**AC servo motor, 750 W, with holding brake and encoder**

**Who and why**
- Our drives brand sells servo axes to builders of packaging and assembly machines. Vertical axes must not drop when power fails.
- Contract-made, 30,000 a year. Mid-priced: reliability comes first, but cost counts.

**Ratings**
- 200 V three-phase drive: 4.7 A continuous, 16.9 A peak (rms)
- 2.39 N m rated at 3,000 rpm; 8.4 N m peak; 6,000 rpm top speed
- Shaft load: 392 N radial, 5 mm from the shaft end, with 147 N axial either way
- Bearing life: 15,000 h at 3,000 rpm under that load
- With power off, the brake holds rated torque. It releases on 24 V ±10%, also hot. It holds stopped loads only.
- Absolute position: 20 bits a turn, serial, on 5 V; turns kept on a 3.6 V battery

**Must fit**
- Face: 80 mm square, pilot 70 h7 x 3 mm, four 7 mm holes on a 90 mm circle for M6 socket screws
- Shaft: 19 h6, plain, ending 40 mm from the mounting face
- Power plug: one row at 4 mm pitch: earth blade 2 x 0.8, three 1.2 mm pins, a blank, two 1.2 mm brake pins; two M2 screws 22 mm apart
- Encoder plug: seven 1.1 mm pins, rows of four and three at 2.2 mm pitch; two M2 thread-forming screws

**Limits**
- 180 mm behind the mounting face; 60 mm above the shaft axis, sockets capped
- 4 kg

**Environment**
- Up to 40 °C, no fan, bolted to an aluminium plate 250 x 250 x 6 mm
- Thermal class 130 (B)
- IP65, except at the shaft opening

**Maker**
- A motor builder with machining, presswork, winding, moulding and electronics lines, and suppliers of castings, forgings, extrusions, powder metal, springs, magnets, plating and heat treatment.

## Design

## What the axis asks of the shaft

Rated torque is 750 W / 314 rad/s = 2.39 N m. The side load acts 35 mm ahead of the mounting face. With bearing centres at 6 and 84 mm behind it, the rear bearing carries 392 x 41/78 = 206 N and the front one 598 N.

The 19 mm shaft is given, and it is ample. Bending at the front bearing is 392 N x 41 mm on 20 mm diameter, or 20 MPa. Even tripled by notches, that is about 60 MPa, against about 250 MPa in fatigue for C45. Peak torque adds 6 MPa of shear in the 19 mm end.

The hard problems are torque within an 80 mm square, a brake that still opens when hot, and an encoder that lives behind that brake.

## One shaft, with the brake and encoder behind it

From the front come flange, stator frame, rear bracket, brake housing and encoder cover: 160 mm behind the mounting face. The rotor sits directly on the output shaft.

| Choice | Taken | Alternative, and why it loses |
|---|---|---|
| Torque | Direct, ten poles | A 3:1 gear turns the motor at 18,000 rpm. Its field would run at 1,500 Hz instead of 500, and the gear adds backlash |
| Core | Twelve wound segments | A one-piece core leaves 1.8 mm between tooth tips, about the width of a needle for 0.86 mm wire |
| Brake | Disc gripped on two faces | One face holds 0.35 x 238 N x 25 mm = 2.1 N m, below rated torque |
| Frame | Extruded tube | A die-cast tube 70 mm long with 1° of draft varies by 1.2 mm a side, beside flats only 2.3 mm thick |

## Torque from a 75 mm bore

The core is 75 mm outside, 47 in the bore and 45 long. A rotor of 46 mm leaves a 0.5 mm gap. With an assumed 1.0 T at the rotor's surface, a pole carries 0.637 x 14.45 x 45 mm x 1 T = 0.414 mWb. Four coils of 33 turns in series, at a winding factor of 0.93, link 0.051 Wb. That gives 0.54 N m/A.

- Rated: 4.7 A x 0.54 = 2.5 N m, against 2.39. Magnets lose about 0.1% of their flux per K, so the hot flux must be calculated; if it falls short, the core must grow longer.
- Peak: 16.9 A x 0.54 = 9.1 N m, against 8.4. Saturation and hot magnets together may take 8% and no more.
- Top speed: back-EMF is 0.54/√3 x 628 = 196 V between lines. Little of the 200 V supply is left, so torque at 6,000 rpm depends on the drive weakening the field.

Twenty magnets sit in two rows, offset by 3° against cogging. At 6,000 rpm each 5 g magnet pulls with 0.005 x 0.021 x 628² = 41 N, or 0.16 MPa on its glue. A glass wrap is the second hold.

## Bearings that keep the shaft in place

A 6204 is clamped in the flange and locates the shaft. A 6202 floats in the bracket, preloaded by a wave washer with about 105 to 135 N.

When the load pulls forward, the front bearing sees 598 N radial and 282 N axial, equivalent to about 840 N. With a 12.8 kN rating, (12,800/840)³ million turns is about 20,000 h at 3,000 rpm. The rear bearing lasts longer. Grease can give out sooner, so its life at running temperature must be worked out with the supplier.

Thrust toward the rear finds no shoulder on the front bearing's inner ring. The front ring's press fit takes it, so that seat is held to 20 k5. I estimate at least 385 N of grip against 147 N, to be tested.

The rear reaction loads the frame joint with 206 N x 69 mm = 14 N m, or about 200 N across the tie screws. An M4 tightened to 2 N m pulls about 2.5 kN.

## A brake that must open hot

Six springs of about 40 N press the armature on a disc that rubs at 25 mm mean radius. Two faces hold 2 x 0.35 x 238 N x 25 mm = 4.2 N m. If friction falls to 0.21, they still hold 2.5 N m.

The coil has 49 ohm: 0.49 A and 11.8 W at 24 V. At 21.6 V and 120 °C I estimate that it releases up to a gap of 0.30 mm. Spacers graded in 0.02 mm steps set the new gap at 0.20 to 0.22 mm, which leaves 0.08 mm for wear. That suits a holding brake and not repeated stops.

## Keeping brake dust off the encoder

The encoder base carries a lip seal on an 8 mm shaft stub, and a moulded ring closes the space between base and board. The code disc's track is centred on its hub within 0.003 mm, and the hub's play on the shaft adds up to 0.005 mm. At 12.5 mm radius that is 107 counts of 2²⁰, so the board needs two opposed sensors to average it out. I estimate 89 to 99 °C at the board, so its components must be 125 °C grades.

## Heat without a fan

Warm copper loses about 3 x 4.7² x 0.55 x 1.4 = 51 W, and the brake adds up to 12 W. The body's sides and the mounting plate offer 0.05 + 0.125 m². At 12 W/m²K, which suits dark surfaces, that is a mean rise of about 30 K before iron loss and the drops inside. A bare plate gives about 6, and the rise is then 47 K. Resin round the coils carries their heat to the frame. The plate does most of the cooling, so the buyer must be asked for its finish, and the winding's temperature set against 130 °C.

## Materials and processes at 30,000 a year

| Pieces | Material | Process, and what it asks |
|---|---|---|
| Flange, bracket, brake housing, encoder base | A380 | Die cast with draft; seats turned |
| Frame | 6063-T6 | Extruded with its tie holes; bored from both ends |
| Shaft | C45 | Turned; seats ground |
| Core sheets | M400-50A, 0.5 mm | Stamped, bonded |
| Tooth caps | PPS-GF40 | Moulded |
| Slot liners | PET film | Die cut, folded hot |
| Stator coils | Enamelled copper | Wound on the teeth |
| Brake body, hub, spacers | Sintered iron and steel | Pressed along the axis; the body's holes and lead slot machined |
| Armature, brake plate | S235 | Blanked, ground, nickel plated |
| Friction disc | Phenolic compound | Hot pressed, faced |
| Cover, sockets, bobbin, dust ring | PBT-GF30 | Moulded; gates kept off fitting faces |
| Contacts | Brass C260 | Bent, headed or stamped; plated |
| Socket cap | TPE | Moulded |

Bearings, magnets, seals, screws, code disc, key and circlip are bought.

## Two sockets and the wires behind them

The power socket lies flush in the frame. Its phase contacts are soldered to a ring board that joins the coils. The earth blade and its lug are one strip, screwed to bare frame, and the blade stands 1.2 mm above the pins so that it makes first. The 24 V leads bypass the board, pass through the bracket and are crimped beside the brake. Seven thin leads join the encoder socket to its board.

An O-ring closes each of the four body joints. Tie and cover screws stay outside the rings.

## Build order and service

1. Wind the segments, close the ring, solder the board, shrink on the frame, fit the power socket and pour the resin.
2. Clamp the front bearing in the flange and press in the finished rotor.
3. Guide the stator over the rotor; add the bracket with the brake body, then the tie screws.
4. Add springs, armature, spacers and hub. The disc goes on the hub before the plate clamps it.
5. Add brake housing, encoder and cover.

Encoder and brake can be reached from the rear. The potted stator is replaced whole.

## Check against the brief

| Target | Verdict |
|---|---|
| Rated torque in 40 °C, class 130 | 2.5 N m at 4.7 A if 1.0 T holds hot; flux and temperature to be calculated, then tested |
| 8.4 N m peak | 9.1 N m before saturation and magnet heat; to be calculated, then tested |
| 6,000 rpm | To be tested; little voltage in hand, so the drive's field weakening must be confirmed |
| Shaft load | Radial met, about 60 MPa with notches against 250; rearward grip to be tested |
| Bearing life 15,000 h | Fatigue life met, about 20,000 h; grease life not shown yet |
| Brake holds 2.39 N m | 2.5 N m if friction stays at 0.21 or more; lining to be tested |
| Brake releases at 21.6 V, hot | To be tested |
| 20 bits, turns on battery | Disc, turn magnet and battery leads provided; the board's circuit must be checked for its two opposed sensors; readout to be tested |
| Face, shaft, plugs | Met: pilot 69.970 to 70.000 mm, shaft 18.987 to 19.000 mm, holes and pins as in the brief |
| 180 mm long, 60 mm above axis | Met: 160 and 50.5 mm |
| 4 kg | Met by estimate, 3.6 kg |
| IP65 | To be tested |
| Cost | Not costed; needs quotes for 30,000 a year |

Weak spots still open: the brake's small wear allowance, which needs gap checks and thinner spacers in service; walls of 0.75 mm beside its screw heads, which need a machining trial; a hot encoder, until its 125 °C parts are chosen; and no temperature sensor in the winding. The plug has no contact for one, so the drive must work out the heat from the current, which the buyer has yet to confirm.

design.py (build123d, millimetres) builds the pieces and their assembly, and ends with product, the parts list, where each made piece names the folder of its shop programs. Its other words: bodies: what moves as one, the first standing still; joins: how the copies of a body hold; joints: a tree, each at 0 in the pose drawn; after: joints that move first; stops: copies that meet at the end of a range; springs: their two ends; order: each copy with the way it comes from, and how far; show: about six seconds of the product at work; stands: false if it is held, hung or bolted down; mounted: what a wall, door or bench holds; carries: the load of its use; yearly: how many are made in a year; spec: the ratings, loads, sizes and flows of such a product; drives: what moves each axis; tools: tool points with their payload; harnesses: wires and cables with their ends, holds and runs, cut to length; tolerances: datums, sizes and fits that matter, by piece. Part 1 of 2:

FILE: design.py
"""AC servo motor: 80 mm flange, 750 W, 200 V, with a spring-applied holding brake and a serial optical encoder.

Pieces are drawn with z along the shaft toward the rear and y up. A station is a distance behind the mounting face.
"""
import functools
import math

from build123d import *


# Stations of the body
FRAME_AT, BRACKET_AT, HOUSING_AT, COVER_AT, BODY_L = 15, 85, 93, 139, 160
FRAME_L, BRACKET_L = BRACKET_AT - FRAME_AT, HOUSING_AT - BRACKET_AT
HOUSING_L, COVER_L = COVER_AT - HOUSING_AT, BODY_L - COVER_AT

# Section of the body: a square with a scallop for each mounting screw
SIDE, FLAT_W, SCALLOP_R, EDGE_R = 80, 52, 7, 2
SCREW_OFFSET, SCREW_RISE = 22, 36
STOCK = 0.5  # left on die castings for machining
LEAD_IN, PIN_DRAFT = 0.3, 0.6  # chamfer at each fit; least draft on mouldings
PILOT_PLAY = 0.06  # comes off each spigot
GATE_SINK = 0.5  # a moulding's gate lies this far under a face that fits, so that its vestige stays clear
M3_CLEAR, M3_SINK, M4_CLEAR = 3.4, 6.72, 4.3

# The four body joints: a spigot in a bore, with an O-ring 75 x 1 in its mouth
BORE_D, SPIGOT_L, SPIGOT_BORE = 75, 2.8, 71
SPIGOT_D = BORE_D - PILOT_PLAY
CORD, GLAND_D, GLAND_L = 1, 76.6, 1.3

# Front flange: the usual 80 mm servo face, pilot 70 h7 (ISO 286), four holes for M6 on PCD 90
EAR_T, EAR_R, FLANGE_DRAFT = 8, 8, 1.5
PILOT_D, PILOT_H, OPENING_D = 69.985, 3, 31
PILOT_BAND = [-0.015, 0.015]  # 70 h7
MOUNT_PCD, MOUNT_HOLE = 90, 7
FLANGE_FLOOR, FLANGE_HUB_D, RIB_T = 1, 54, 2.5
BOSS_D, CORE_DRAFT, ROOT_R = 7, 3, 1
RETAINER_D, RETAINER_BORE, RETAINER_T, RETAINER_PCD = SPIGOT_BORE - 0.4, 41, 3, 57

# Bearings: bore, outside of the inner ring, outside, width
FRONT_BEARING, FRONT_BEARING_AT = (20, 28.6, 47, 14), -1
REAR_BEARING, REAR_BEARING_AT = (15, 21.4, 35, 11), 78.5
SEAL_STEP, SEAL_GAP = 0.8, 0.2
RETAINER_AT = FRONT_BEARING_AT + FRONT_BEARING[3]
HUB_FACE_AT = RETAINER_AT - 0.15  # the outer ring stands proud, so the retainer clamps the narrowest bearing
WASHER_AT = REAR_BEARING_AT + REAR_BEARING[3]
WASHER_D, WASHER_BORE, WASHER_T, WASHER_GAP, WASHER_PRESS = 35, 28, 0.5, 1.5, 0.15  # it clings in its bore and preloads both bearings with 100 N or more
SEAT_K5, SEAT_H6 = 0.01, 0.01  # over the bearings' sizes
FRONT_SEAT_BAND = [-0.008, 0.001]  # 20 k5 (ISO 286): always tight, as this fit takes the thrust toward the rear

# Stator frame, with the power socket's window
FRAME_INSET = 0.2
FRAME_TOP = SIDE / 2 - FRAME_INSET
FRAME_TIE_HOLE = 4.5  # M4, ISO 273 medium: these holes stay as extruded
SOCKET_AT, WINDOW, WINDOW_X, WINDOW_SEAT, WINDOW_SEAT_H, WINDOW_R = 79.5, (31, 5), 2.8, (38, 6.6), 1, 1.6
WINDOW_DEPTH, LEDGE_W, LEDGE_H, EARTH_X = 9, 8, 3, -15.8  # the earth contact is screwed to a bare ledge beside the window
WINDOW_END, LEDGE_X, LEDGE_Y = WINDOW_X - WINDOW[0] / 2, (LEDGE_W - WINDOW_SEAT[0]) / 2, FRAME_TOP - LEDGE_H
LAND_D, LAND_END, RELIEF = 72, 81.8, 0.25  # the core stops on this land
TAB_W, TAB_R, TAB_PLAY, TAB_ANGLE = 4, 37, 0.15, 240  # the connection board's tab clocks the stator in a groove of the land
PLUG_SCREW_AT, PLUG_SCREW_SPAN, PLUG_SCREW_SINK = 72.5, 22, 2.4
PLUG_TAP, PLUG_DRILL = 3.6, 4.55  # blind
STRIP, STRIP_AT = (40, 9), 80.5
NAMEPLATE, NAMEPLATE_AT, LABEL_T = (34, 21), 43, 0.1

# Stator: twelve laminated segments, tongued into each other
TEETH, STACK_AT, STACK_L, LAMINATION_T = 12, 24.5, 45, 0.5
LAYERS = round(STACK_L / LAMINATION_T)
STATOR_D, STATOR_BORE = BORE_D + 0.09, 47  # shrunk into the frame, and still 0.04 tight when hot
TOOTH_W, TIP_W, TIP_X, YOKE_X = 6.6, 10.4, 24.6, 33
TONGUE_R, TONGUE_PCD, PEG_D, PEG_X = 0.7, 71.7, 1.6, 34.3
LINER_T, LINER_L, LINER_TIP_Y, LINER_YOKE_Y = 0.25, STACK_L - 0.6, 6.2, 8.5
CAP_H, CAP_FLOOR, CAP_WALL, CAP_BACK = 5.9, 1.2, 1, 35.3  # the gate on the back lies 0.7 inside the frame's land, and the resin buries it
END_LAYERS, END_YOKE_W, SKIRT_T, SKIRT_L = 5, 16.8, 0.8, 2.3  # slimmer end laminations take the caps' skirts, which the liners lap by 2
MAIN_LAYERS = LAYERS - 2 * END_LAYERS
TOOTH_ANGLES = [90 + 360 / TEETH * (k + 0.5) for k in range(TEETH)]

# Winding: 33 turns a tooth in five layers, four teeth in series, star; 0.55 ohm a phase, 0.54 N m/A
# The wire is 0.8 over the copper and 0.855 over its enamel (IEC 60317-13); only the copper is drawn
WIRE_D, WIRE_PITCH, WIRE_BEND, LANES = 0.8, 0.86, 1.55, (9, 9, 7, 7, 3)
COIL_X, COIL_W, COIL_L = 32.67, 7.2, STACK_L + 2 * CAP_FLOOR  # yoke side and window of a coil
START_LEAD = (COIL_X + WIRE_PITCH / 2, 0)
END_LEAD = (COIL_X - (LANES[-1] - 0.5) * WIRE_PITCH, COIL_W / 2 + (len(LANES) - 0.5) * WIRE_PITCH)
BOARD_T, PAD_HOLE, RING_BOARD_D, RING_BOARD_BORE = 1.6, 1, 71, 48
RING_BOARD_FLAT = 33.5  # six flats let the resin past and clear the power socket
RING_BOARD_AT = STACK_AT + STACK_L + CAP_H
LEAD_TOP = STACK_L + CAP_H + BOARD_T + 0.4
RESIN_AT, RESIN_END = 18, 81.5  # the resin buries the board, every joint on it and the contacts' tails

# Power socket: an earth blade that makes first, U, V, W, a blank place that keys the plug and parts 200 V from 24 V, brake +, brake -
CONTACT_D, CONTACT_PITCH, CONTACT_TOP, CONTACT_END = 1.2, 4, 38.4, 24.8
JOGGLE_Y, JOGGLE_ANGLE, JOGGLE_R, CONTACT_PAD_Y = 30, 45, 2, 26.5
SOLDER_GAP = 0.1  # under the tails, whose chamfered ends ride up or are pressed down by 0.3 to suit cap and board
SOCKET_H, SOCKET_PLAY, WELL_D, WELL_H, PIN_PLAY = 6, 0.1, 2.8, 4.6, 0.1
BLADE_W, BLADE_T, BLADE_TOP, LUG_W, LUG_HOLE, LOCK_WASHER_T = 2, 0.8, 39.6, 6, 3.2, 0.4
BRAKE_TAIL, BRAKE_WIRE_Y, CONTACT_COLLAR = 3.8, 30.5, (1.7, 0.6)
BLADE_X, PHASE_XS, BRAKE_XS = -2 * CONTACT_PITCH, [CONTACT_PITCH * k for k in (-1, 0, 1)], [CONTACT_PITCH * k for k in (3, 4)]
SOCKET_FLOOR = FRAME_TOP - SOCKET_H
JOGGLE = SOCKET_AT - RING_BOARD_AT - BOARD_T - SOLDER_GAP - CONTACT_D / 2

# Rotor: ten poles in two skewed rows
POLES, SKEW, ROTOR_D, WRAP_T = 10, 3, 46, 0.2
POLE_FLAT, MAGNET_W, CROWN_R, POLE_RIB_H = 19.6, 11.6, 10, 0.4
MAGNET_PLACES = [(row, (0.5 - row) * SKEW + 360 / POLES * k) for row in (0, 1) for k in range(POLES)]
ROTOR_SEAT, ROTOR_BORE, ROTOR_KEY_W, ROTOR_KEY_L, ROTOR_KEY_FLOOR = 22, 22.08, 3, 49, 9.9
BALANCE_D, BALANCE_T = 44, 2

# Rear bracket
BRACKET_DRAFT, LUG_T, POCKET_R = 1.5, 3.5, 4
WEB_T, BRACKET_HUB_D, BRACKET_HUB_L, BOSS_SINK, BRACKET_HOLE = 3, 42, 7, 1, 16
BRAKE_PILOT_H, LEAD_HOLE_D, LEAD_HOLE_R, LEAD_ANGLE = 1.5, 5.1, 32.5, 65

# Brake: six springs of 40 N on two faces at radius 25 hold 4.2 N m with the lining's friction of 0.35, and 2.5 N m if that falls to 0.21
# The coil, 24 V and 49 ohm, overcomes them at 100 C and 21.6 V until the gap has worn to 0.32, and at 120 C to 0.30
# Spacers are graded in steps of 0.02 and picked to suit disc and armature, for a new gap of 0.20 to 0.22
BRAKE_D, BRAKE_BORE, BRAKE_BODY_L, BRAKE_PCD, BRAKE_ANGLE, BRAKE_GAP = 62, 16, 25, 54.5, 45, 0.2
BRAKE_SEAT_D, BRAKE_SEAT_L = 19, 1.8
BRAKE_COUNTERBORE_D, BRAKE_SCREW_SINK = 6, 11  # an M3 head has more play here than its shank has in the hole
POT_ID, POT_OD, POT_DEPTH = 31, 47, 20.4
LEAD_SLOT_W, LEAD_SLOT_ANGLE, BRAKE_LEAD_Z, BRAKE_TAP, BRAKE_DRILL = 3, 100, 21, 7, 9.5
BUSH_D, BUSH_BORE, BUSH_L = 5, 3, 5
BOBBIN_L, BOBBIN_WALL, BOBBIN_PLAY, BOBBIN_ROOT_R = POT_DEPTH - 0.2, 0.9, 0.1, 0.5
BOBBIN_RIM, BOBBIN_MOUTH_R = POT_OD / 2 - 2 * BOBBIN_PLAY, BOBBIN_ROOT_R + BOBBIN_WALL
WRAP_ROOM = 0.3  # over the last layer, for tape
SPRING_D, SPRING_WIRE, SPRING_COILS, SPRING_FREE = 5.5, 0.9, 9, 18.4
SPRING_POCKET_D, SPRING_POCKET_L = 5.8, 13
ARMATURE_T, ARMATURE_BORE, PLATE_T, PLATE_BORE = 3.8, 16.5, 2.9, 28
DISC_D, DISC_T, LINING_BORE, DISC_RECESS = 54, 4, 46, 0.3
SPACER_D, SPACER_BORE, SPACER_PCD, SPACER_ANGLE, SPACER_EAR_D, NOTCH_W = 6.2, 3.2, 61, 30, 9, 6.4
SPLINES, SPLINE_ROOT, SPLINE_TIP, SPLINE_W, SPLINE_PLAY = 12, 20, 24, 3, 0.1
HUB_AT, HUB_L, HUB_BORE = 122.7, 10, 12
KEY_W, KEY_L, KEY_SINK, KEYWAY_RISE = 4, 8, 2.5, 1.8  # DIN 6885 A 4 x 4 x 8
CLIP_GROOVE_D, CLIP_GROOVE_W, CLIP_T = 11.5, 1.1, 1  # DIN 471 12 x 1
SPRING_L, SPACER_L = SPRING_POCKET_L + BRAKE_GAP, BRAKE_GAP + ARMATURE_T + DISC_T
POLE_AT = HOUSING_AT + BRAKE_BODY_L
ARMATURE_AT, PLATE_AT = POLE_AT + BRAKE_GAP, POLE_AT + SPACER_L

# Brake housing, whose rear wall carries the encoder
HOUSING_DRAFT = 0.7
BASE_AT, WALL_T, WALL_HOLE, HOUSING_PCD = 136, 3, 30, 66
WALL_BOSS_H, CORBEL_W = 3, 10
COVER_TAP, COVER_DRILL = 7.5, 10

# Encoder
BASE_D, BASE_T, BASE_PCD, BASE_PILOT_H, BASE_HOLE = 60, 2.5, 53, 2, 9
BASE_STEP_D, BASE_H, BASE_RECESS_D, BASE_RECESS_Z = 43, 4.5, 24, 0.5
LIP_SEAL_D, LIP_SEAL_L = 15, 3  # seat of the shaft seal 8 x 15 x 3 that shuts out the brake's dust
DOWEL_D, DOWEL_L, DOWEL_SEAT, DOWEL_HOLE = 2.5, 16, 2.48, 2.55  # two dowels locate the board on the base
STUB_D, SHAFT_END, STUB_TAP, STUB_DRILL = 8, 145.5, 8, 10.5
CODE_DISC_D, CODE_DISC_BORE, CODE_DISC_T, CODE_DISC_AT, TRACK_R = 30, 12, 1, 145, 12.5
CENTRING_ROOM = 0.2  # the disc's track is centred on the hub's bore under a microscope, within 0.003, and then the glue is cured
DISC_HUB_D, DISC_HUB_GRIP, DISC_HUB_WEB = 18, 4.5, 2.2
STUB_FLAT, STUB_FLAT_L, SET_SCREW_AT, SET_SCREW_L = 3.5, 4, 143, 5
TURN_MAGNET, TURN_MAGNET_AT = (12, 7, 1.5), 146.5
ENCODER_D, ENCODER_HOLE, ENCODER_AT, ENCODER_PCD, ENCODER_SCREW_HOLE = 46, 8, 149, 39, 2.7
RING_SKIRT, RING_BOSS_D = 1.5, 5.4
RING_H = ENCODER_AT - BASE_AT - BASE_H

# Encoder cover, socket and cap
COVER_INSET, COVER_DRAFT, COVER_LUG, NOTCH_R = 0.5, 1, 14, 3.5
COVER_BORE, COVER_WALL, COVER_PLAY = 72, 2.2, 0.15
COVER_LAND_D, COVER_BAND = 75.18, [-0.32, 0]  # the land under the O-ring 75 x 1; it and the lip shrink alike and share one band
PEDESTAL_X, PEDESTAL_W, PEDESTAL_TOP, PEDESTAL_Z = -14.5, 19, 40.5, 10.2
JACK_FLANGE, JACK_FLANGE_T, JACK_SHROUD, JACK_H = (18, 19.5), 1.5, (16.5, 17), 8.5
JACK_NECK_D, JACK_NECK_L, JACK_WALL = 11, 5, 1.2
JACK_CORD, JACK_GLAND_L = 1.5, 2  # O-ring 11 x 1.5
JACK_FIX_SPOTS, JACK_NOTCH_R = [(-6, 6.5), (6, -6.5)], 2.1  # the socket is screwed to the cover in two notched corners
JACK_FIX_HOLE, JACK_FIX_PILOT, JACK_FIX_DEPTH = 2.2, 1.6, 5.2
DUST_CAP, DUST_CAP_H, DUST_CAP_R, DUST_CAP_RIM, DUST_CAP_RIM_H = (19.5, 20), 8.5, 4, 0.5, 3.5
DUST_CAP_GRIP, JACK_SCREW_SPOTS, JACK_SCREW_HOLE = 0.4, [(5.5, 5.75), (-5.5, -5.75)], 1.7
PIN_D, PIN_PITCH, PIN_UP, PIN_DOWN, PIN_COLLAR, PIN_CUP = 1.1, 2.2, 5, 8, (1.6, 0.6), (0.6, 1.6)
PIN_SPOTS = [(-1, PIN_PITCH * (k - 1.5)) for k in range(4)] + [(1, PIN_PITCH * (k - 1)) for k in range(3)]

# Each step is a diameter and the station where it ends
SHAFT_OUT, CENTRE_D = 40, 4
OUTPUT_BAND = [-0.007, 0.006]  # 19 h6 (ISO 286)
SHAFT_STEPS = [
    (18.994, -PILOT_H),
    (FRONT_BEARING[0] + SEAT_K5, RETAINER_AT),
    (26, STACK_AT - BALANCE_T),
    (ROTOR_SEAT + 0.04, STACK_AT + STACK_L + BALANCE_T + 0.5),
    (19.5, REAR_BEARING_AT),
    (REAR_BEARING[0] + SEAT_K5, WASHER_AT),
    (14, HUB_AT),
    (HUB_BORE - 0.02, HUB_AT + HUB_L + 2.5),
    (STUB_D - 0.01, SHAFT_END),
]


def polar(radius, angle):
    return radius * math.cos(math.radians(angle)), radius * math.sin(math.radians(angle))


def bolt_circle(pcd, count, first=0):
    return [polar(pcd / 2, first + 360 / count * k) for k in range(count)]


def pinwheel(x, y):
    return [(x, y), (-y, x), (-x, -y), (y, -x)]


def lean(depth, draft):
    return depth * math.tan(math.radians(draft))


MOUNT_SPOTS = bolt_circle(MOUNT_PCD, 4, 45)
TIE_SPOTS = pinwheel(-SCREW_OFFSET, SCREW_RISE)
COVER_SPOTS = pinwheel(SCREW_OFFSET, SCREW_RISE)
RETAINER_SPOTS = bolt_circle(RETAINER_PCD, 3, 90)
BRAKE_SPOTS = bolt_circle(BRAKE_PCD, 3, BRAKE_ANGLE)
SPACER_SPOTS = bolt_circle(SPACER_PCD, 3, SPACER_ANGLE)
SPRING_SPOTS = bolt_circle(BRAKE_PCD, 6, SPACER_ANGLE + 30)
LEAD_SPOT = polar(LEAD_HOLE_R, LEAD_ANGLE)
HOUSING_SPOTS = bolt_circle(HOUSING_PCD, 4, 45)
BASE_SPOTS = bolt_circle(BASE_PCD, 3, 30)
ENCODER_SPOTS = bolt_circle(ENCODER_PCD, 3, 90)
DOWEL_SPOTS = bolt_circle(ENCODER_PCD, 2, 60)


# ---------------------------------------------------------------- shared sketches and features

def half_section(*points):
    """A sketch to revolve about z, through (radius, z) or (radius, z, fillet)."""
    with BuildSketch(Plane.XZ) as sketch:
        Polygon(*[p[:2] for p in points], align=None)
        for r, z, radius in (p for p in points if len(p) == 3):
            fillet(sketch.vertices().sort_by_distance((r, z, 0))[0], radius)
    return sketch.sketch


def body_outline(inset=0.0, z=0.0):
    """The scalloped square, smaller by inset all round."""
    side, flat = SIDE - 2 * inset, FLAT_W - 2 * inset
    with BuildSketch(Plane.XY.offset(z)) as sketch:
        Rectangle(side, flat)
        Rectangle(flat, side)
        corners = sketch.vertices().sort_by_distance((0, 0, 0))
        fillet(corners[:4], SCALLOP_R + inset)
        fillet(sketch.vertices().sort_by_distance((0, 0, 0))[-8:], EDGE_R - inset)
    return sketch.sketch


def drafted(sketch, amount, angle):
    """An extrusion whose sides lean in by the draft angle."""
    with BuildPart() as prism:
        extrude(sketch, amount)
        base = sketch.faces()[0]
        neutral = Plane(base.center(), z_dir=base.normal_at() * amount)
        draft([f for f in prism.faces() if abs(f.normal_at().dot(neutral.z_dir)) < 0.5], neutral, angle)
    return prism.part


def screw_notches(hand, radius, z):
    """Four open pockets round the heads of the tie screws (hand -1) or the cover screws (hand 1)."""
    reach = 8
    with BuildSketch(Plane.XY.offset(z)) as sketch:
        with Locations(*pinwheel(hand * (SCREW_OFFSET + reach), SCREW_RISE + reach)):
            RectangleRounded(2 * (reach + radius), 2 * (reach + radius), radius)
    return sketch.sketch


def spigot_relief(z, way):
    """What is turned off a casting round a spigot that rises from the face at z."""
    r, tip = SPIGOT_D / 2, z + way * SPIGOT_L
    return half_section((SIDE, z), (r, z), (r, tip - way * LEAD_IN), (r - LEAD_IN, tip), (SPIGOT_BORE / 2 - 2, tip),
                        (SPIGOT_BORE / 2 - 2, tip + way), (SIDE, tip + way))


def gland(z, way):
    """The mouth of a body bore, from the face at z inward: lead-in, O-ring seat and shoulder."""
    r, lip = GLAND_D / 2, 0.15
    return [(r + lip, z), (r, z + way * LEAD_IN), (r, z + way * GLAND_L), (BORE_D / 2, z + way * GLAND_L)]


def tapped_hole(d, core, thread, drilled):
    """A blind tapped hole down from z = 0, ending in the drill's point."""
    with BuildPart() as hole:
        revolve(half_section((0, 0), (d / 2, 0), (d / 2, -thread), (core / 2, -thread),
                             (core / 2, lean(core / 2, 20) - drilled), (0, -drilled)), Axis.Z)
    return hole.part


def ring(outside, bore, length):
    with BuildPart() as part:
        with BuildSketch():
            Circle(outside / 2)
            Circle(bore / 2, mode=Mode.SUBTRACT)
        extrude(amount=length)
    return part.part


# ---------------------------------------------------------------- body

def flange_casting():
    top, hub_top = FRAME_AT + SPIGOT_L + STOCK, RETAINER_AT + STOCK
    seat, wall = FRONT_BEARING[2] / 2 - STOCK / 2, SPIGOT_BORE / 2 - STOCK / 2
    grown = lean(STOCK, FLANGE_DRAFT)
    with BuildPart() as part:
        with BuildSketch(Plane.XY.offset(-STOCK)):
            RectangleRounded(SIDE + 2 * grown, SIDE + 2 * grown, EAR_R)
        extrude(amount=EAR_T + STOCK, taper=FLANGE_DRAFT)
        add(drafted(body_outline(-grown, -STOCK), FRAME_AT + 2 * STOCK, FLANGE_DRAFT))
        revolve(half_section((0, -PILOT_H), (PILOT_D / 2 + 0.4, -PILOT_H), (PILOT_D / 2 + 0.6, 0),
                             (SPIGOT_D / 2 + 0.6, FRAME_AT), (SPIGOT_D / 2 + 0.4, top), (0, top)), Axis.Z)
        # cored room round the bearing hub
        revolve(half_section((0, -PILOT_H), (OPENING_D / 2 - 0.6, -PILOT_H), (OPENING_D / 2 - 0.3, FRONT_BEARING_AT + STOCK),
                             (seat - STOCK, FRONT_BEARING_AT + STOCK, 0.8), (seat, hub_top), (FLANGE_HUB_D / 2, hub_top),
                             (FLANGE_HUB_D / 2 + lean(hub_top - FLANGE_FLOOR, CORE_DRAFT), FLANGE_FLOOR, 1.5),
                             (wall - lean(top - FLANGE_FLOOR, CORE_DRAFT), FLANGE_FLOOR, 1.5), (wall, top), (0, top)),
                Axis.Z, mode=Mode.SUBTRACT)
        with BuildSketch(Plane.XY.offset(FLANGE_FLOOR - STOCK)):  # bosses for the retainer
            with PolarLocations(RETAINER_PCD / 2 + 2.5, 3, 90):
                RectangleRounded(11, BOSS_D + 1, 1)
        extrude(amount=hub_top - FLANGE_FLOOR + STOCK, taper=CORE_DRAFT)
        fillet(part.edges(Select.NEW), ROOT_R)
        with BuildSketch(Plane.XY.offset(FLANGE_FLOOR - STOCK)):  # ribs
            with PolarLocations(RETAINER_PCD / 2 + 2.5, 3, 30):
                Rectangle(11, RIB_T + 1)
        extrude(amount=RETAINER_AT - 3, taper=CORE_DRAFT)
        fillet(part.edges(Select.NEW), ROOT_R)
        for spots, radius, depth in ((pinwheel(SCREW_OFFSET - 0.5, SCREW_RISE - 0.8), 2.6, 12.5), (TIE_SPOTS, 1.55, 9)):  # cored lobes
            with Locations(*[(x, y, FRAME_AT + STOCK - depth / 2) for x, y in spots]):
                Cone(radius - lean(depth, CORE_DRAFT), radius, depth, mode=Mode.SUBTRACT)
    return part.part


def make_front_flange():
    seat, top = (FRONT_BEARING[2] + SEAT_H6) / 2, FRAME_AT + SPIGOT_L + 1
    with BuildPart() as part:
        add(flange_casting())
        revolve(half_section((SIDE, 0), (PILOT_D / 2, 0), (PILOT_D / 2, LEAD_IN - PILOT_H), (PILOT_D / 2 - LEAD_IN, -PILOT_H),
                             (SIDE, -PILOT_H)), Axis.Z, mode=Mode.SUBTRACT)
        revolve(spigot_relief(FRAME_AT, 1), Axis.Z, mode=Mode.SUBTRACT)
        revolve(half_section((0, -PILOT_H), (OPENING_D / 2, -PILOT_H), (OPENING_D / 2, FRONT_BEARING_AT), (seat, FRONT_BEARING_AT),
                             (seat, HUB_FACE_AT - LEAD_IN), (seat + LEAD_IN, HUB_FACE_AT), (SPIGOT_BORE / 2, HUB_FACE_AT),
                             (SPIGOT_BORE / 2, top), (0, top)), Axis.Z, mode=Mode.SUBTRACT)
        for d, spots in ((MOUNT_HOLE, MOUNT_SPOTS), (4, TIE_SPOTS)):
            with Locations(*[Location((x, y, 0), (180, 0, 0)) for x, y in spots]):
                CounterSinkHole(d / 2, d / 2 + LEAD_IN, counter_sink_angle=90)
        with Locations(*[(x, y, HUB_FACE_AT) for x, y in RETAINER_SPOTS]):
            add(tapped_hole(3, 2.5, COVER_TAP, COVER_DRILL), mode=Mode.SUBTRACT)
    return part.part


def frame_void():
    """The extrusion's bore, with the groove for the connection board's tab."""
    with BuildSketch() as sketch:
        Circle(LAND_D / 2)
        with PolarLocations(TAB_R + TAB_PLAY - 2, 1, TAB_ANGLE):
            RectangleRounded(4, TAB_W + 2 * TAB_PLAY, 0.5)
    return sketch.sketch


def frame_section():
    with BuildSketch() as sketch:
        add(body_outline(FRAME_INSET))
        add(frame_void(), mode=Mode.SUBTRACT)
        with Locations(*TIE_SPOTS):
            Circle(FRAME_TIE_HOLE / 2, mode=Mode.SUBTRACT)
    return sketch.sketch


def stator_seat():
    """The frame's bore from the front: O-ring seat, lead-in, shrink fit, and a relief at the core's stop."""
    r, stop = BORE_D / 2, STACK_AT + STACK_L - FRAME_AT
    return [*gland(0, 1)[:-1], (r + RELIEF, GLAND_L), (r, GLAND_L + 0.4), (r, stop - 1.2), (r + RELIEF, stop - 0.5), (r + RELIEF, stop)]


def bracket_seat():
    return [*gland(FRAME_L, -1), (BORE_D / 2, LAND_END - FRAME_AT)]


def make_stator_frame():
    top = Plane((0, FRAME_TOP, SOCKET_AT - FRAME_AT), x_dir=(1, 0, 0), z_dir=(0, 1, 0))
    with BuildPart() as part:
        extrude(frame_section(), FRAME_L)
        for seat in (stator_seat(), bracket_seat()):
            revolve(half_section((0, seat[0][1]), *seat, (0, seat[-1][1])), Axis.Z, mode=Mode.SUBTRACT)
        for x, size, depth in ((0, WINDOW_SEAT, WINDOW_SEAT_H), (LEDGE_X, (LEDGE_W, WINDOW_SEAT[1]), LEDGE_H), (WINDOW_X, WINDOW, WINDOW_DEPTH)):
            with BuildSketch(top):
                with Locations((x, 0)):
                    RectangleRounded(*size, WINDOW_R)
            extrude(amount=-depth, mode=Mode.SUBTRACT)
        with Locations(top * Pos(EARTH_X, 0)):
            Hole(3 / 2, WINDOW_DEPTH)
        with Locations(top * Pos(0, SOCKET_AT - PLUG_SCREW_AT)), GridLocations(PLUG_SCREW_SPAN, 0, 2, 1):  # M2, for the power plug's screws
            add(tapped_hole(2, 1.6, PLUG_TAP, PLUG_DRILL), mode=Mode.SUBTRACT)
            CounterSinkHole(2 / 2, PLUG_SCREW_SINK / 2, 1, counter_sink_angle=90)
    return part.part


def bracket_casting():
    front, rear, web = -SPIGOT_L - STOCK, BRACKET_L + SPIGOT_L + STOCK, BRACKET_L - WEB_T
    hub_end, floor = -BRACKET_HUB_L - STOCK, WASHER_AT + WASHER_GAP - BRACKET_AT - STOCK
    seat, wall, spigot = REAR_BEARING[2] / 2 - STOCK / 2, SPIGOT_BORE / 2, SPIGOT_D / 2
    pilot_top = BRACKET_L + BRAKE_PILOT_H + STOCK
    with BuildPart() as part:
        add(drafted(body_outline(z=-STOCK), BRACKET_L + 2 * STOCK, BRACKET_DRAFT))
        extrude(screw_notches(-1, POCKET_R + lean(BRACKET_L, 2), LUG_T + BRACKET_L), -BRACKET_L, taper=2, mode=Mode.SUBTRACT)
        revolve(half_section((0, front), (spigot + 0.3, front), (spigot + STOCK, 0), (spigot + STOCK, BRACKET_L),
                             (spigot + 0.3, rear), (0, rear)), Axis.Z)
        # room for the leads, bearing hub, and the brake's seat with its pilot
        revolve(half_section((0, front), (wall, front), (wall - lean(web - front, CORE_DRAFT), web, 1.5), (0, web)),
                Axis.Z, mode=Mode.SUBTRACT)
        revolve(half_section((0, hub_end), (BRACKET_HUB_D / 2 - lean(web - hub_end, CORE_DRAFT), hub_end), (BRACKET_HUB_D / 2, web, 1),
                             (BRACKET_HUB_D / 2 + 2, web), (0, web + 1)), Axis.Z)
        revolve(half_section((0, hub_end), (seat, hub_end), (seat - STOCK, floor, 0.8), (BRACKET_HOLE / 2 - 0.3, floor),
                             (BRACKET_HOLE / 2 - 0.7, pilot_top), (BRAKE_SEAT_D / 2 + 0.3, pilot_top), (BRAKE_SEAT_D / 2 + STOCK, BRACKET_L + STOCK, 0.8),
                             (wall - 0.6, BRACKET_L + STOCK, 0.8), (wall - 0.3, rear), (0, rear)), Axis.Z, mode=Mode.SUBTRACT)
        with BuildSketch(Plane.XY.offset(web + STOCK), mode=Mode.PRIVATE) as ribs:  # ribs and bosses for the brake and housing screws
            with PolarLocations(28, 3, BRAKE_ANGLE):
                Rectangle(17, BOSS_D)
            with PolarLocations(HOUSING_PCD / 2, 3, 135, 270):
                RectangleRounded(BOSS_D + 1, BOSS_D, 1.5)
        add([drafted(face, BOSS_SINK - web - STOCK, CORE_DRAFT + 1) for face in ribs.sketch.faces()])
        fillet(part.edges(Select.NEW), ROOT_R)
    return part.part


def make_rear_bracket():
    seat, floor = (REAR_BEARING[2] + SEAT_H6) / 2, WASHER_AT + WASHER_GAP - BRACKET_AT
    pilot, pilot_top = (BRAKE_SEAT_D - PILOT_PLAY) / 2, BRACKET_L + BRAKE_PILOT_H
    with BuildPart() as part:
        add(bracket_casting())
        revolve(spigot_relief(0, -1), Axis.Z, mode=Mode.SUBTRACT)
        revolve(spigot_relief(BRACKET_L, 1), Axis.Z, mode=Mode.SUBTRACT)
        revolve(half_section((0, -BRACKET_HUB_L - 1), (BRACKET_HUB_D / 2, -BRACKET_HUB_L - 1), (BRACKET_HUB_D / 2, -BRACKET_HUB_L),
                             (seat + LEAD_IN, -BRACKET_HUB_L), (seat, LEAD_IN - BRACKET_HUB_L), (seat, floor), (BRACKET_HOLE / 2, floor),
                             (BRACKET_HOLE / 2, pilot_top), (pilot - LEAD_IN, pilot_top), (pilot, pilot_top - LEAD_IN), (pilot, BRACKET_L),
                             (SPIGOT_BORE / 2, BRACKET_L), (SPIGOT_BORE / 2, 2 * BRACKET_L), (0, 2 * BRACKET_L)), Axis.Z, mode=Mode.SUBTRACT)
        with Locations(*TIE_SPOTS):
            Hole(M4_CLEAR / 2)
        with Locations(*BRAKE_SPOTS, *HOUSING_SPOTS):
            Hole(3 / 2)
        with Locations(LEAD_SPOT):
            Hole(LEAD_HOLE_D / 2)
    return part.part


def housing_casting():
    rear, wall_rear = HOUSING_L + STOCK, BASE_AT - HOUSING_AT + STOCK
    wall_front, mouth = BASE_AT - HOUSING_AT - WALL_T, BORE_D / 2 - 0.3
    with BuildPart() as part:
        add(drafted(body_outline(z=-STOCK), HOUSING_L + 2 * STOCK, HOUSING_DRAFT))
        revolve(half_section((0, -STOCK), (mouth, -STOCK), (mouth - lean(wall_front, 1.5), wall_front, 0.8), (WALL_HOLE / 2 - 0.7, wall_front),
                             (WALL_HOLE / 2 - 0.3, wall_rear), (mouth - 0.3, wall_rear, 0.8), (mouth, rear), (0, rear)), Axis.Z, mode=Mode.SUBTRACT)
        with BuildSketch(Plane.XY.offset(wall_front)):  # bosses for the encoder's screws
            with Locations(*BASE_SPOTS):
                Circle(BOSS_D / 2 + STOCK)
        extrude(amount=-WALL_BOSS_H, taper=10)
        fillet(part.edges(Select.LAST).group_by(Axis.Z)[-1], ROOT_R)
        with BuildSketch(Plane.XY.offset(wall_front + STOCK)):  # corbels lead the housing screws' pull into the side wall
            with PolarLocations(HOUSING_PCD / 2 + 1, 4, 45):
                RectangleRounded(CORBEL_W, CORBEL_W, 1.5)
        extrude(amount=-WALL_BOSS_H - STOCK, taper=CORE_DRAFT)
        fillet(part.edges(Select.NEW), ROOT_R / 2 + 0.1)
    return part.part


def make_brake_housing():
    seat, bore = BASE_AT - HOUSING_AT, BORE_D / 2
    with BuildPart() as part:
        add(housing_casting())
        revolve(half_section((0, -1), (SIDE, -1), (SIDE, 0), *gland(0, 1), (bore, SPIGOT_L + 0.7), (bore - 1, SPIGOT_L + 1.7), (0, SPIGOT_L + 1.7)),
                Axis.Z, mode=Mode.SUBTRACT)
        revolve(half_section((0, HOUSING_L + 1), (SIDE, HOUSING_L + 1), (SIDE, HOUSING_L), *gland(HOUSING_L, -1), (bore, seat),
                             (WALL_HOLE / 2 + LEAD_IN, seat), (WALL_HOLE / 2, seat - LEAD_IN), (WALL_HOLE / 2, seat - 5), (0, seat - 5)),
                Axis.Z, mode=Mode.SUBTRACT)
        with Locations(*HOUSING_SPOTS):
            Hole(M3_CLEAR / 2)
        with Locations(*BASE_SPOTS):
            Hole(3 / 2)
        with Locations(*[(x, y, HOUSING_L) for x, y in COVER_SPOTS]):
            add(tapped_hole(3, 2.5, COVER_TAP, COVER_DRILL), mode=Mode.SUBTRACT)
    return part.part


PEDESTAL = Plane((PEDESTAL_X, PEDESTAL_TOP, PEDESTAL_Z), x_dir=(1, 0, 0), z_dir=(0, 1, 0))


def socket_well():
    """The encoder socket's hole in the cover, with the seat of its O-ring and the pilot holes of its screws."""
    neck, seat, depth = JACK_NECK_D / 2, JACK_NECK_D / 2 + 0.77 * JACK_CORD, 13
    with BuildPart() as well:
        revolve(half_section((0, 0), (seat + lean(JACK_GLAND_L, 1), 0), (seat, -JACK_GLAND_L), (neck + 0.1, -JACK_GLAND_L),
                             (neck + 0.1 - lean(depth, PIN_DRAFT), -depth), (0, -depth)), Axis.Z)
        with Locations((-neck - 1.1, -neck - 1.5, -3.5)):  # cores the lobe beside it
            Cone(1.4, 1.5, 7)
        with Locations(*[(x, y, -JACK_FIX_DEPTH / 2) for x, y in JACK_FIX_SPOTS]):
            Cone(JACK_FIX_PILOT / 2 - lean(JACK_FIX_DEPTH, PIN_DRAFT), JACK_FIX_PILOT / 2, JACK_FIX_DEPTH)
    return PEDESTAL * well.part


def make_encoder_cover():
    land, lip, wall, roof = COVER_LAND_D / 2, SPIGOT_D / 2, COVER_BORE / 2, COVER_L - COVER_WALL
    with BuildPart() as part:
        extrude(body_outline(COVER_INSET), COVER_L, taper=COVER_DRAFT)
        fillet(part.edges().group_by(Axis.Z)[-1], 0.5)
        with BuildSketch(PEDESTAL.offset(-2)):
            RectangleRounded(PEDESTAL_W, 2 * PEDESTAL_Z - 0.4, 1)
        extrude(amount=2, taper=3)
        extrude(screw_notches(1, NOTCH_R + lean(8, 1), COVER_LUG + 8), -8, taper=1, mode=Mode.SUBTRACT)
        revolve(half_section((0, 0), (land, 0), (land, 0.2 - GLAND_L), (lip - COVER_PLAY, -GLAND_L), (lip - COVER_PLAY, LEAD_IN - SPIGOT_L),
                             (lip - COVER_PLAY - LEAD_IN, -SPIGOT_L), (0, -SPIGOT_L)), Axis.Z)
        revolve(half_section((0, -SPIGOT_L), (wall, -SPIGOT_L), (wall - lean(roof + SPIGOT_L, COVER_DRAFT), roof, 1), (0, roof)),
                Axis.Z, mode=Mode.SUBTRACT)
        with BuildSketch(Plane.XY.offset(roof)):  # boss under the socket's inner screw
            with Locations((PEDESTAL_X + JACK_FIX_SPOTS[1][0], PEDESTAL_TOP - JACK_FIX_DEPTH)):
                RectangleRounded(4.4, 3, 1)
        extrude(amount=-4.3, taper=COVER_DRAFT)
        with BuildSketch():  # the lobes are cored to an even wall
            with Locations(*pinwheel(-20.8, 34.8)[1:]):
                Circle(2.9)
            with Locations(*pinwheel(15.6, 36.1), *pinwheel(-15, 36.3)[1:]):
                Circle(1.6)
        extrude(amount=roof, taper=PIN_DRAFT, mode=Mode.SUBTRACT)
        with BuildSketch():  # this core stops short of the socket's hole
            with Locations((-22.3, 32.2)):
                Circle(1.5)
        extrude(amount=7.5, taper=PIN_DRAFT, mode=Mode.SUBTRACT)
        with BuildSketch():
            with Locations(*COVER_SPOTS):
                Circle(M3_CLEAR / 2 + 0.1)
        extrude(amount=COVER_LUG, taper=PIN_DRAFT, mode=Mode.SUBTRACT)
        add(socket_well(), mode=Mode.SUBTRACT)
    return part.part


def make_nameplate():
    with BuildPart() as part:
        with BuildSketch():
            RectangleRounded(*NAMEPLATE, 1)
        extrude(amount=LABEL_T)
    return part.part


def make_socket_strip():
    with BuildPart() as part:
        with BuildSketch():
            RectangleRounded(*STRIP, 0.5)
        extrude(amount=LABEL_T)
    return part.part


# ---------------------------------------------------------------- sockets

def make_power_socket():
    rim_end, pins = WINDOW_SEAT[0] / 2, [(x, 0) for x in PHASE_XS + BRAKE_XS]
    with BuildPart() as part:
        with BuildSketch():
            with Locations(((WINDOW_END + rim_end) / 2, 0)):
                RectangleRounded(rim_end - WINDOW_END - 2 * SOCKET_PLAY, WINDOW_SEAT[1] - 2 * SOCKET_PLAY, WINDOW_R)
        extrude(amount=-WINDOW_SEAT_H, taper=1)
        with BuildSketch():
            with Locations((WINDOW_X, 0)):
                RectangleRounded(WINDOW[0] - SOCKET_PLAY, WINDOW[1] - SOCKET_PLAY, WINDOW_R)
        extrude(amount=-SOCKET_H, taper=PIN_DRAFT)
        with BuildSketch():
            with Locations(*pins):
                Circle(WELL_D / 2)
            with Locations((BLADE_X, 0)):
                RectangleRounded(WELL_D - 0.4, BLADE_W + 1.2, 0.4)
        extrude(amount=-WELL_H, taper=PIN_DRAFT, mode=Mode.SUBTRACT)
        with BuildSketch(Plane.XY.offset(-SOCKET_H)):  # a groove for the earth contact's leg, and a core under the blank place
            with Locations((WINDOW_END, 0)):
                Rectangle(4 * BLADE_T + 2 * PIN_PLAY, BLADE_W + 2 * PIN_PLAY)
            with Locations((-BLADE_X, 0)):
                Circle(WELL_D / 2)
        extrude(amount=SOCKET_H - LEDGE_H + BLADE_T + PIN_PLAY, taper=PIN_DRAFT, mode=Mode.SUBTRACT)
        with BuildSketch(Plane.XY.offset(-SOCKET_H)):  # a flat on the earth end keeps the gate out of the earth washer's way
            with Locations((WINDOW_END + SOCKET_PLAY, 0)):
                Rectangle(2 * GATE_SINK, WINDOW_SEAT[1])
        extrude(amount=SOCKET_H, taper=PIN_DRAFT, mode=Mode.SUBTRACT)
        with BuildSketch():
            with Locations(*pins):
                Circle((CONTACT_D + PIN_PLAY) / 2)
            with Locations((BLADE_X, 0)):
                Rectangle(BLADE_T + 2 * PIN_PLAY, BLADE_W + PIN_PLAY)
        extrude(amount=-SOCKET_H, mode=Mode.SUBTRACT)
    return part.part


def make_power_contact():
    """A pin whose joggled tail is soldered on its pad of the connection board."""
    run = JOGGLE / math.tan(math.radians(JOGGLE_ANGLE))
    with BuildPart() as part:
        with BuildLine(Plane.YZ) as path:
            FilletPolyline((CONTACT_TOP, 0), (JOGGLE_Y, 0), (JOGGLE_Y - run, -JOGGLE), (CONTACT_END, -JOGGLE), radius=JOGGLE_R)
        with BuildSketch(Plane.XZ.offset(-CONTACT_TOP)):
            Circle(CONTACT_D / 2)
        sweep(path=path.line)
        chamfer(part.faces().filter_by(GeomType.PLANE).edges(), 0.2)
    return part.part


def earth_path():
    """The middle of the earth contact's strip: along the ledge, down the window's end, under the socket and up into its well."""
    lug, leg, foot = LEDGE_Y + BLADE_T / 2, WINDOW_END + 1.5 * BLADE_T, SOCKET_FLOOR - 1.5 * BLADE_T
    return [(EARTH_X, lug), (leg, lug), (leg, foot), (BLADE_X, foot), (BLADE_X, BLADE_TOP)]


def make_earth_contact():
    """Blade and lug in one piece, so that no joint lies between the plug and the frame."""
    with BuildPart() as part:
        with BuildLine() as path:
            FilletPolyline(*earth_path(), radius=1.5 * BLADE_T)
        with BuildSketch(Plane.XZ.offset(-BLADE_TOP)):
            with Locations((BLADE_X, 0)):
                Rectangle(BLADE_T, BLADE_W)
        sweep(path=path.line)
        chamfer(part.edges().group_by(Axis.Y)[-1].filter_by(Axis.X), LEAD_IN)
        for diameter, mode in ((LUG_W, Mode.ADD), (LUG_HOLE, Mode.SUBTRACT)):
            with BuildSketch(Plane.XZ.offset(-LEDGE_Y)):
                with Locations((EARTH_X, 0)):
                    Circle(diameter / 2)
            extrude(amount=-BLADE_T, mode=mode)
    return part.part


def pin_profile(d, up, down, collar, collar_at=0, cup=None):
    """A headed pin with a collar (across, high), and a solder cup (across, deep) in its tail."""
    r, rim, top = d / 2, collar[0] / 2, collar_at + collar[1]
    tail = [(0, cup[1] - down), (cup[0] / 2, cup[1] - down), (cup[0] / 2, -down)] if cup else [(0, -down)]
    return [*tail, (r, -down), (r, collar_at), (rim, collar_at), (rim, top), (r, top), (r, up - 0.4), (r - 0.15, up), (0, up)]


BRAKE_PIN = pin_profile(CONTACT_D, CONTACT_TOP - SOCKET_FLOOR, BRAKE_TAIL, CONTACT_COLLAR, -CONTACT_COLLAR[1])
ENCODER_PIN = pin_profile(PIN_D, PIN_UP, PIN_DOWN, PIN_COLLAR, cup=PIN_CUP)


def make_brake_contact():
    with BuildPart() as part:
        revolve(half_section(*BRAKE_PIN), Axis.Z)
    return part.part


def shroud_outline(inset, z):
    """The encoder socket's shroud, notched round its two screws, smaller by inset all round."""
    reach, radius = 4, JACK_NOTCH_R + inset
    with BuildSketch(Plane.XY.offset(z)) as sketch:
        RectangleRounded(JACK_SHROUD[0] - 2 * inset, JACK_SHROUD[1] - 2 * inset, 2.2 - inset)
        with Locations(*[(x + math.copysign(reach, x), y + math.copysign(reach, y)) for x, y in JACK_FIX_SPOTS]):
            RectangleRounded(2 * (reach + radius), 2 * (reach + radius), radius, mode=Mode.SUBTRACT)
    return sketch.sketch


def make_encoder_socket():
    neck = JACK_NECK_D / 2
    with BuildPart() as part:
        with BuildSketch():
            RectangleRounded(*JACK_FLANGE, 2)
        extrude(amount=JACK_FLANGE_T, taper=1)
        add(drafted(shroud_outline(0, JACK_FLANGE_T), JACK_H - JACK_FLANGE_T, PIN_DRAFT))
        with BuildSketch(Plane.XY.offset(JACK_H)):
            add(shroud_outline(JACK_WALL, 0))
            with Locations((JACK_SHROUD[0] / 2 - JACK_WALL, 0)):  # key for the plug
                Rectangle(2, JACK_WALL, mode=Mode.SUBTRACT)
            with Locations(*JACK_SCREW_SPOTS):  # bosses for the plug's two M2 thread-forming screws
                RectangleRounded(4.4, 4.4, 0.6, mode=Mode.SUBTRACT)
                Circle(JACK_SCREW_HOLE / 2)
        extrude(amount=JACK_FLANGE_T - JACK_H, taper=PIN_DRAFT, mode=Mode.SUBTRACT)
        revolve(half_section((neck, 0), (neck - 0.05, LEAD_IN - JACK_NECK_L), (neck - LEAD_IN, -JACK_NECK_L),
                             (neck - 0.95, -JACK_NECK_L), (neck - 1, 0)), Axis.Z)
        with Locations(*PIN_SPOTS):
            Hole((PIN_D + PIN_PLAY) / 2)
        with Locations(*JACK_FIX_SPOTS):
            Hole(JACK_FIX_HOLE / 2)
    return part.part


def make_encoder_pin():
    with BuildPart() as part:
        revolve(half_section(*ENCODER_PIN), Axis.Z)
    return part.part

def make_socket_cap():
    with BuildPart() as part:
        with BuildSketch():
            RectangleRounded(*DUST_CAP, DUST_CAP_R)
        extrude(amount=DUST_CAP_H, taper=1.5)
        fillet(part.edges().group_by(Axis.Z)[-1], 1.8)
        with BuildSketch():
            RectangleRounded(DUST_CAP[0] + 2 * DUST_CAP_RIM, DUST_CAP[1] + 2 * DUST_CAP_RIM, DUST_CAP_R + DUST_CAP_RIM)
        rim = extrude(amount=DUST_CAP_RIM_H, taper=1.5, mode=Mode.PRIVATE)
        add(rim.fillet(DUST_CAP_RIM - 0.1, rim.edges().group_by(Axis.Z)[-1]))
        with BuildSketch():
            RectangleRounded(JACK_SHROUD[0] - DUST_CAP_GRIP, JACK_SHROUD[1] - DUST_CAP_GRIP, 2)
        extrude(amount=JACK_H - JACK_FLANGE_T, taper=PIN_DRAFT, mode=Mode.SUBTRACT)
    return part.part


# ---------------------------------------------------------------- stator (a tooth points along x)

def segment_outline():
    half = 180 / TEETH
    with BuildSketch() as sketch:
        Polygon((0, 0), polar(SIDE, -half), polar(SIDE, half), align=None)
        Circle(STATOR_D / 2, mode=Mode.INTERSECT)
        Circle(STATOR_BORE / 2, mode=Mode.SUBTRACT)
        with Locations(((TIP_X + YOKE_X) / 2, 0)), GridLocations(0, TOOTH_W + 10, 1, 2):
            RectangleRounded(YOKE_X - TIP_X, 10, 2 * LINER_T, mode=Mode.SUBTRACT)
        with Locations((TIP_X, 0)), GridLocations(0, TIP_W + 6, 1, 2):
            Rectangle(6, 6, mode=Mode.SUBTRACT)
    return sketch.sketch


def end_outline(play=0.0):
    """The T that is left of a segment inside a tooth cap's skirts."""
    yoke = YOKE_X + SKIRT_T - play
    with BuildSketch() as sketch:
        Rectangle(yoke, TOOTH_W - 2 * (SKIRT_T - play), align=(Align.MIN, Align.CENTER))
        with Locations((yoke, 0)):
            Rectangle(10, END_YOKE_W + 2 * play, align=(Align.MIN, Align.CENTER))
        fillet(sketch.vertices().group_by(Axis.X)[1], 0.5)
    return sketch.sketch


def make_stator_lamination():
    half = 180 / TEETH
    with BuildPart() as part:
        with BuildSketch():
            add(segment_outline())
            with Locations(polar(TONGUE_PCD / 2, half)):
                Circle(TONGUE_R)
            with Locations(polar(TONGUE_PCD / 2, -half)):
                Circle(TONGUE_R + 0.02, mode=Mode.SUBTRACT)
            with Locations((PEG_X, 0)):
                Circle(PEG_D / 2, mode=Mode.SUBTRACT)
        extrude(amount=LAMINATION_T)
    return part.part


def make_end_lamination():
    with BuildPart() as part:
        with BuildSketch():
            add(segment_outline())
            add(end_outline(), mode=Mode.INTERSECT)
            with Locations((PEG_X, 0)):
                Circle(PEG_D / 2, mode=Mode.SUBTRACT)
        extrude(amount=LAMINATION_T)
    return part.part


def make_slot_liner():
    """A channel of film; y = 0 is the tooth's flank and z = 0 the middle of the stack."""
    width, middle, base = YOKE_X - TIP_X, (TIP_X + YOKE_X) / 2, (Align.CENTER, Align.MIN)
    with BuildPart() as part:
        with BuildSketch():
            with Locations((middle, 0)):
                RectangleRounded(width, 10, 2 * LINER_T, align=base)
            with Locations((middle, LINER_T)):
                RectangleRounded(width - 2 * LINER_T, 12, LINER_T, align=base, mode=Mode.SUBTRACT)
            with Locations((TIP_X, LINER_TIP_Y - TOOTH_W / 2), (YOKE_X, LINER_YOKE_Y - TOOTH_W / 2)):
                Rectangle(4, 12, align=base, mode=Mode.SUBTRACT)
        extrude(amount=LINER_L / 2, both=True)
    return part.part


@functools.cache
def make_tooth_cap():
    """Insulates one end of a tooth: a rounded saddle between an inner and an outer coil wall, and a skirt under each slot liner."""
    inner, outer = TIP_X + LINER_T - CAP_WALL, COIL_X + WIRE_PITCH + 0.1
    with BuildPart() as part:
        with BuildSketch(Plane.YZ.offset(inner + CAP_WALL / 2)) as saddle:
            Rectangle(TOOTH_W + 2 * LINER_T, CAP_FLOOR, align=(Align.CENTER, Align.MIN))
            fillet(saddle.vertices().group_by(Axis.Y)[-1], WIRE_BEND - WIRE_D / 2)
        extrude(amount=CAP_BACK - inner - CAP_WALL / 2)
        with BuildSketch():
            with Locations((inner + CAP_WALL / 2, 0)):
                RectangleRounded(CAP_WALL, TIP_W + 1, 0.3)
            with Locations((outer + CAP_WALL / 2, 0)):
                RectangleRounded(CAP_WALL, 2 * LINER_YOKE_Y - 1, 0.3)
        extrude(amount=CAP_H, taper=PIN_DRAFT)
        with BuildSketch() as sole:
            add(segment_outline())
            with Locations((TIP_X - SKIRT_T, 0)):
                Rectangle(outer + CAP_WALL - TIP_X + SKIRT_T, END_YOKE_W, align=(Align.MIN, Align.CENTER), mode=Mode.INTERSECT)
        extrude(amount=SKIRT_T)
        with BuildSketch():
            add(sole.sketch)
            add(end_outline(0.02), mode=Mode.SUBTRACT)
        extrude(amount=-SKIRT_L)
        with BuildSketch():
            with Locations((PEG_X, 0)):
                Circle(PEG_D / 2 - 0.03)
        extrude(amount=-2, taper=2)
    return part.part


@functools.cache
def coil_pack():
    """The room that a winding and its leads take, layer on layer."""
    corner = WIRE_BEND + WIRE_PITCH / 2
    with BuildPart() as part:
        for layer, lanes in enumerate(LANES, 1):
            with BuildSketch(Plane.YZ.offset(COIL_X)):
                with Locations((0, STACK_L / 2)):
                    RectangleRounded(COIL_W + 2 * layer * WIRE_PITCH, COIL_L + 2 * layer * WIRE_PITCH, corner)
            extrude(amount=-lanes * WIRE_PITCH)
        with BuildSketch(Plane.XY.offset(STACK_L)):
            with Locations(START_LEAD, END_LEAD):
                Circle(WIRE_PITCH / 2 + 0.05)
        extrude(amount=LEAD_TOP - STACK_L)
    return part.part


def coil_corners():
    """The wire's way from lead to lead, down one flank of the tooth and up the other: (lane's x after the corner, y, z).
    One layer changes lanes at the rear and the next at the front."""
    runs = []
    for layer, lanes in enumerate(LANES):
        row = [(layer, lane, side) for lane in range(lanes) for side in (-1, 1)]
        runs += (row[::-1] if layer % 2 else row)[bool(layer):]
    corners = [(*START_LEAD, LEAD_TOP)]
    for layer, lane, side in runs:
        build = (layer + 0.5) * WIRE_PITCH
        head = STACK_L / 2 - side * (COIL_L / 2 + build)
        corners += [(*corners[-1][:2], head), (COIL_X - (lane + 0.5) * WIRE_PITCH, side * (COIL_W / 2 + build), head)]
    return [Vector(corner) for corner in (*corners, (*END_LEAD, LEAD_TOP))]


def make_stator_coil():
    def section(centre, way):
        return Wire.make_circle(WIRE_D / 2, Plane(centre, x_dir=(1, 0, 0), z_dir=way))

    corners = coil_corners()
    ways = [Vector(0, b.Y - a.Y, b.Z - a.Z).normalized() for a, b in zip(corners, corners[1:])]
    skin, reached = [Face(section(corners[0], ways[0])), Face(section(corners[-1], ways[-1]))], corners[0]
    for corner, way_in, way_out in zip(corners[1:], ways, ways[1:]):
        shift = Vector(corner.X - reached.X, 0, 0)
        entry = corner - shift - way_in * WIRE_BEND
        centre = entry + way_out * WIRE_BEND
        skin.append(Face.extrude(section(reached, way_in).edge(), entry - reached))
        if shift.length > 0.01:
            steps = [(k / 6, *polar(1, 15 * k)) for k in range(7)]
            skin += Shell.make_loft([section(centre + (way_in * s - way_out * c) * WIRE_BEND + shift * f, way_in * c + way_out * s)
                                     for f, c, s in steps]).faces()
        else:
            skin.append(Face.revolve(section(entry, way_in).edge(), 90, Axis(centre, way_in.cross(way_out))))
        reached = corner + way_out * WIRE_BEND
    skin.append(Face.extrude(section(reached, ways[-1]).edge(), corners[-1] - reached))
    with BuildPart() as part:
        add(Solid(Shell(skin)), clean=False)
    return part.part


def lead_spots(lead):
    """Where that lead of each coil meets the connection board."""
    return [polar(math.hypot(*lead), a + math.degrees(math.atan2(lead[1], lead[0]))) for a in TOOTH_ANGLES]


def ring_board_outline():
    with BuildSketch() as sketch:
        Circle(RING_BOARD_D / 2)
        with PolarLocations(TAB_R - 2, 1, TAB_ANGLE):
            Rectangle(4, TAB_W)
        fillet(sketch.edges().filter_by(GeomType.LINE).vertices(), 0.6)
        RegularPolygon(RING_BOARD_FLAT, 6, major_radius=False, mode=Mode.INTERSECT)
        Circle(RING_BOARD_BORE / 2, mode=Mode.SUBTRACT)
    return sketch.sketch


def make_connection_board():
    with BuildPart() as part:
        extrude(ring_board_outline(), BOARD_T)
        with Locations(*lead_spots(START_LEAD), *lead_spots(END_LEAD), *[(x, CONTACT_PAD_Y) for x in PHASE_XS]):
            Hole(PAD_HOLE / 2)
    return part.part


def make_encapsulation():
    """Resin round both winding heads and the connections, joined through the slot openings; z = 0 is the front of the stack.
    It is poured from the rear under vacuum, with the frame standing on a mandrel."""
    socket, earth, phase, brake = SOCKET_AT - STACK_AT, make_earth_contact(), make_power_contact(), make_brake_contact()
    with BuildPart() as tooth:
        add(coil_pack())
        with Locations(Location((0, 0, 0), (180, 0, 0)), (0, 0, STACK_L)):
            add(make_tooth_cap())
        with Locations((START_LEAD[0], -2, STACK_L)):
            Box(2 * WIRE_D, 5.4, CAP_H, align=(Align.CENTER, Align.CENTER, Align.MIN))
    with BuildPart() as part:
        with Locations((0, 0, RESIN_AT - STACK_AT)):
            add(ring(BORE_D, STATOR_BORE, STACK_AT - RESIN_AT))
        with BuildSketch(Plane.XY.offset(STACK_L)):
            add(frame_void())
            Circle(STATOR_BORE / 2, mode=Mode.SUBTRACT)
        extrude(amount=RESIN_END - STACK_AT - STACK_L)
        with BuildSketch(Plane.XZ.offset(-FRAME_TOP)):
            with Locations((WINDOW_X, socket)):
                RectangleRounded(WINDOW[0], 2 * (RESIN_END - SOCKET_AT), WINDOW_R)
        extrude(amount=WINDOW_DEPTH)
        with BuildSketch(Plane.XY.offset(RING_BOARD_AT - STACK_AT)):
            add(ring_board_outline())
        extrude(amount=BOARD_T, mode=Mode.SUBTRACT)
        with BuildSketch(Plane.XZ.offset(-FRAME_TOP)):
            with Locations((WINDOW_X, socket)):
                Rectangle(*WINDOW)
        extrude(amount=SOCKET_H, mode=Mode.SUBTRACT)
        with BuildSketch(Plane.XZ.offset(-LEDGE_Y)):
            with Locations((EARTH_X, socket)):
                Circle(3 / 2)
        extrude(amount=5, mode=Mode.SUBTRACT)
        with Locations((0, 0, socket)):
            add(earth, mode=Mode.SUBTRACT)
        with Locations(*[(x, 0, socket) for x in PHASE_XS]):
            add(phase, mode=Mode.SUBTRACT)
        with Locations(*[Location((x, SOCKET_FLOOR, socket), (-90, 0, 0)) for x in BRAKE_XS]):
            add(brake, mode=Mode.SUBTRACT)
        with BuildSketch(Plane.XY.offset(socket)):
            with Locations(*[(x, BRAKE_WIRE_Y) for x in BRAKE_XS]):
                Circle(0.45)
        extrude(amount=RESIN_END - SOCKET_AT, mode=Mode.SUBTRACT)
        with BuildSketch():
            with PolarLocations(STATOR_BORE / 2 + 0.9, TEETH, 90):
                Rectangle(1.6, 1.7)
        extrude(amount=STACK_L)
        with PolarLocations(0, TEETH, TOOTH_ANGLES[0]):
            add(tooth.part, mode=Mode.SUBTRACT)
    return part.part


# ---------------------------------------------------------------- rotor

def shaft_profile(stock=(0,) * len(SHAFT_STEPS)):
    """Radius and station of each corner of the shaft, front to rear; every outer corner is chamfered. stock: left on each step for grinding."""
    points, start = [], -SHAFT_OUT
    sizes = [0, *[d for d, _ in SHAFT_STEPS], 0]
    for before, (d, end), after, over in zip(sizes, SHAFT_STEPS, sizes[2:], stock):
        r, front, rear = d / 2 + over, (LEAD_IN if before else 2 * LEAD_IN) + over, LEAD_IN + over
        if 0 < d - before < 1.5:  # a low step is all lead-in
            points += [(r, start + 1)]
        else:
            points += [(r - front, start), (r, start + front)] if d > before else [(r, start)]
        points += [(r, end - rear), (r - rear, end)] if d > after else [(r, end)]
        start = end
    return points


def make_shaft():
    with BuildPart() as part:
        revolve(half_section((0, lean(CENTRE_D / 2, 60) - SHAFT_OUT), (CENTRE_D / 2, -SHAFT_OUT), *shaft_profile(),
                             (CENTRE_D / 2, SHAFT_END), (0, SHAFT_END - lean(CENTRE_D / 2, 60))), Axis.Z)
        with Locations((0, 0, HUB_AT + HUB_L)):
            add(ring(2 * HUB_BORE, CLIP_GROOVE_D, CLIP_GROOVE_W), mode=Mode.SUBTRACT)
        with BuildSketch(Plane.YZ.offset(ROTOR_KEY_FLOOR)):
            with Locations((0, STACK_AT + ROTOR_KEY_L / 2)):
                SlotCenterToCenter(ROTOR_KEY_L, ROTOR_KEY_W, rotation=90)
        extrude(amount=3, mode=Mode.SUBTRACT)
        with BuildSketch(Plane.YZ.offset(HUB_BORE / 2 - KEY_SINK)):
            with Locations((0, HUB_AT + HUB_L / 2)):
                SlotOverall(KEY_L, KEY_W, rotation=90)
        extrude(amount=KEY_W, mode=Mode.SUBTRACT)
        with Locations((STUB_FLAT, 0, SHAFT_END)):
            Box(STUB_D, STUB_D, STUB_FLAT_L, align=(Align.MIN, Align.CENTER, Align.MAX), mode=Mode.SUBTRACT)
        with Locations((0, 0, SHAFT_END)):
            add(tapped_hole(3, 2.5, STUB_TAP, STUB_DRILL), mode=Mode.SUBTRACT)
    return part.part
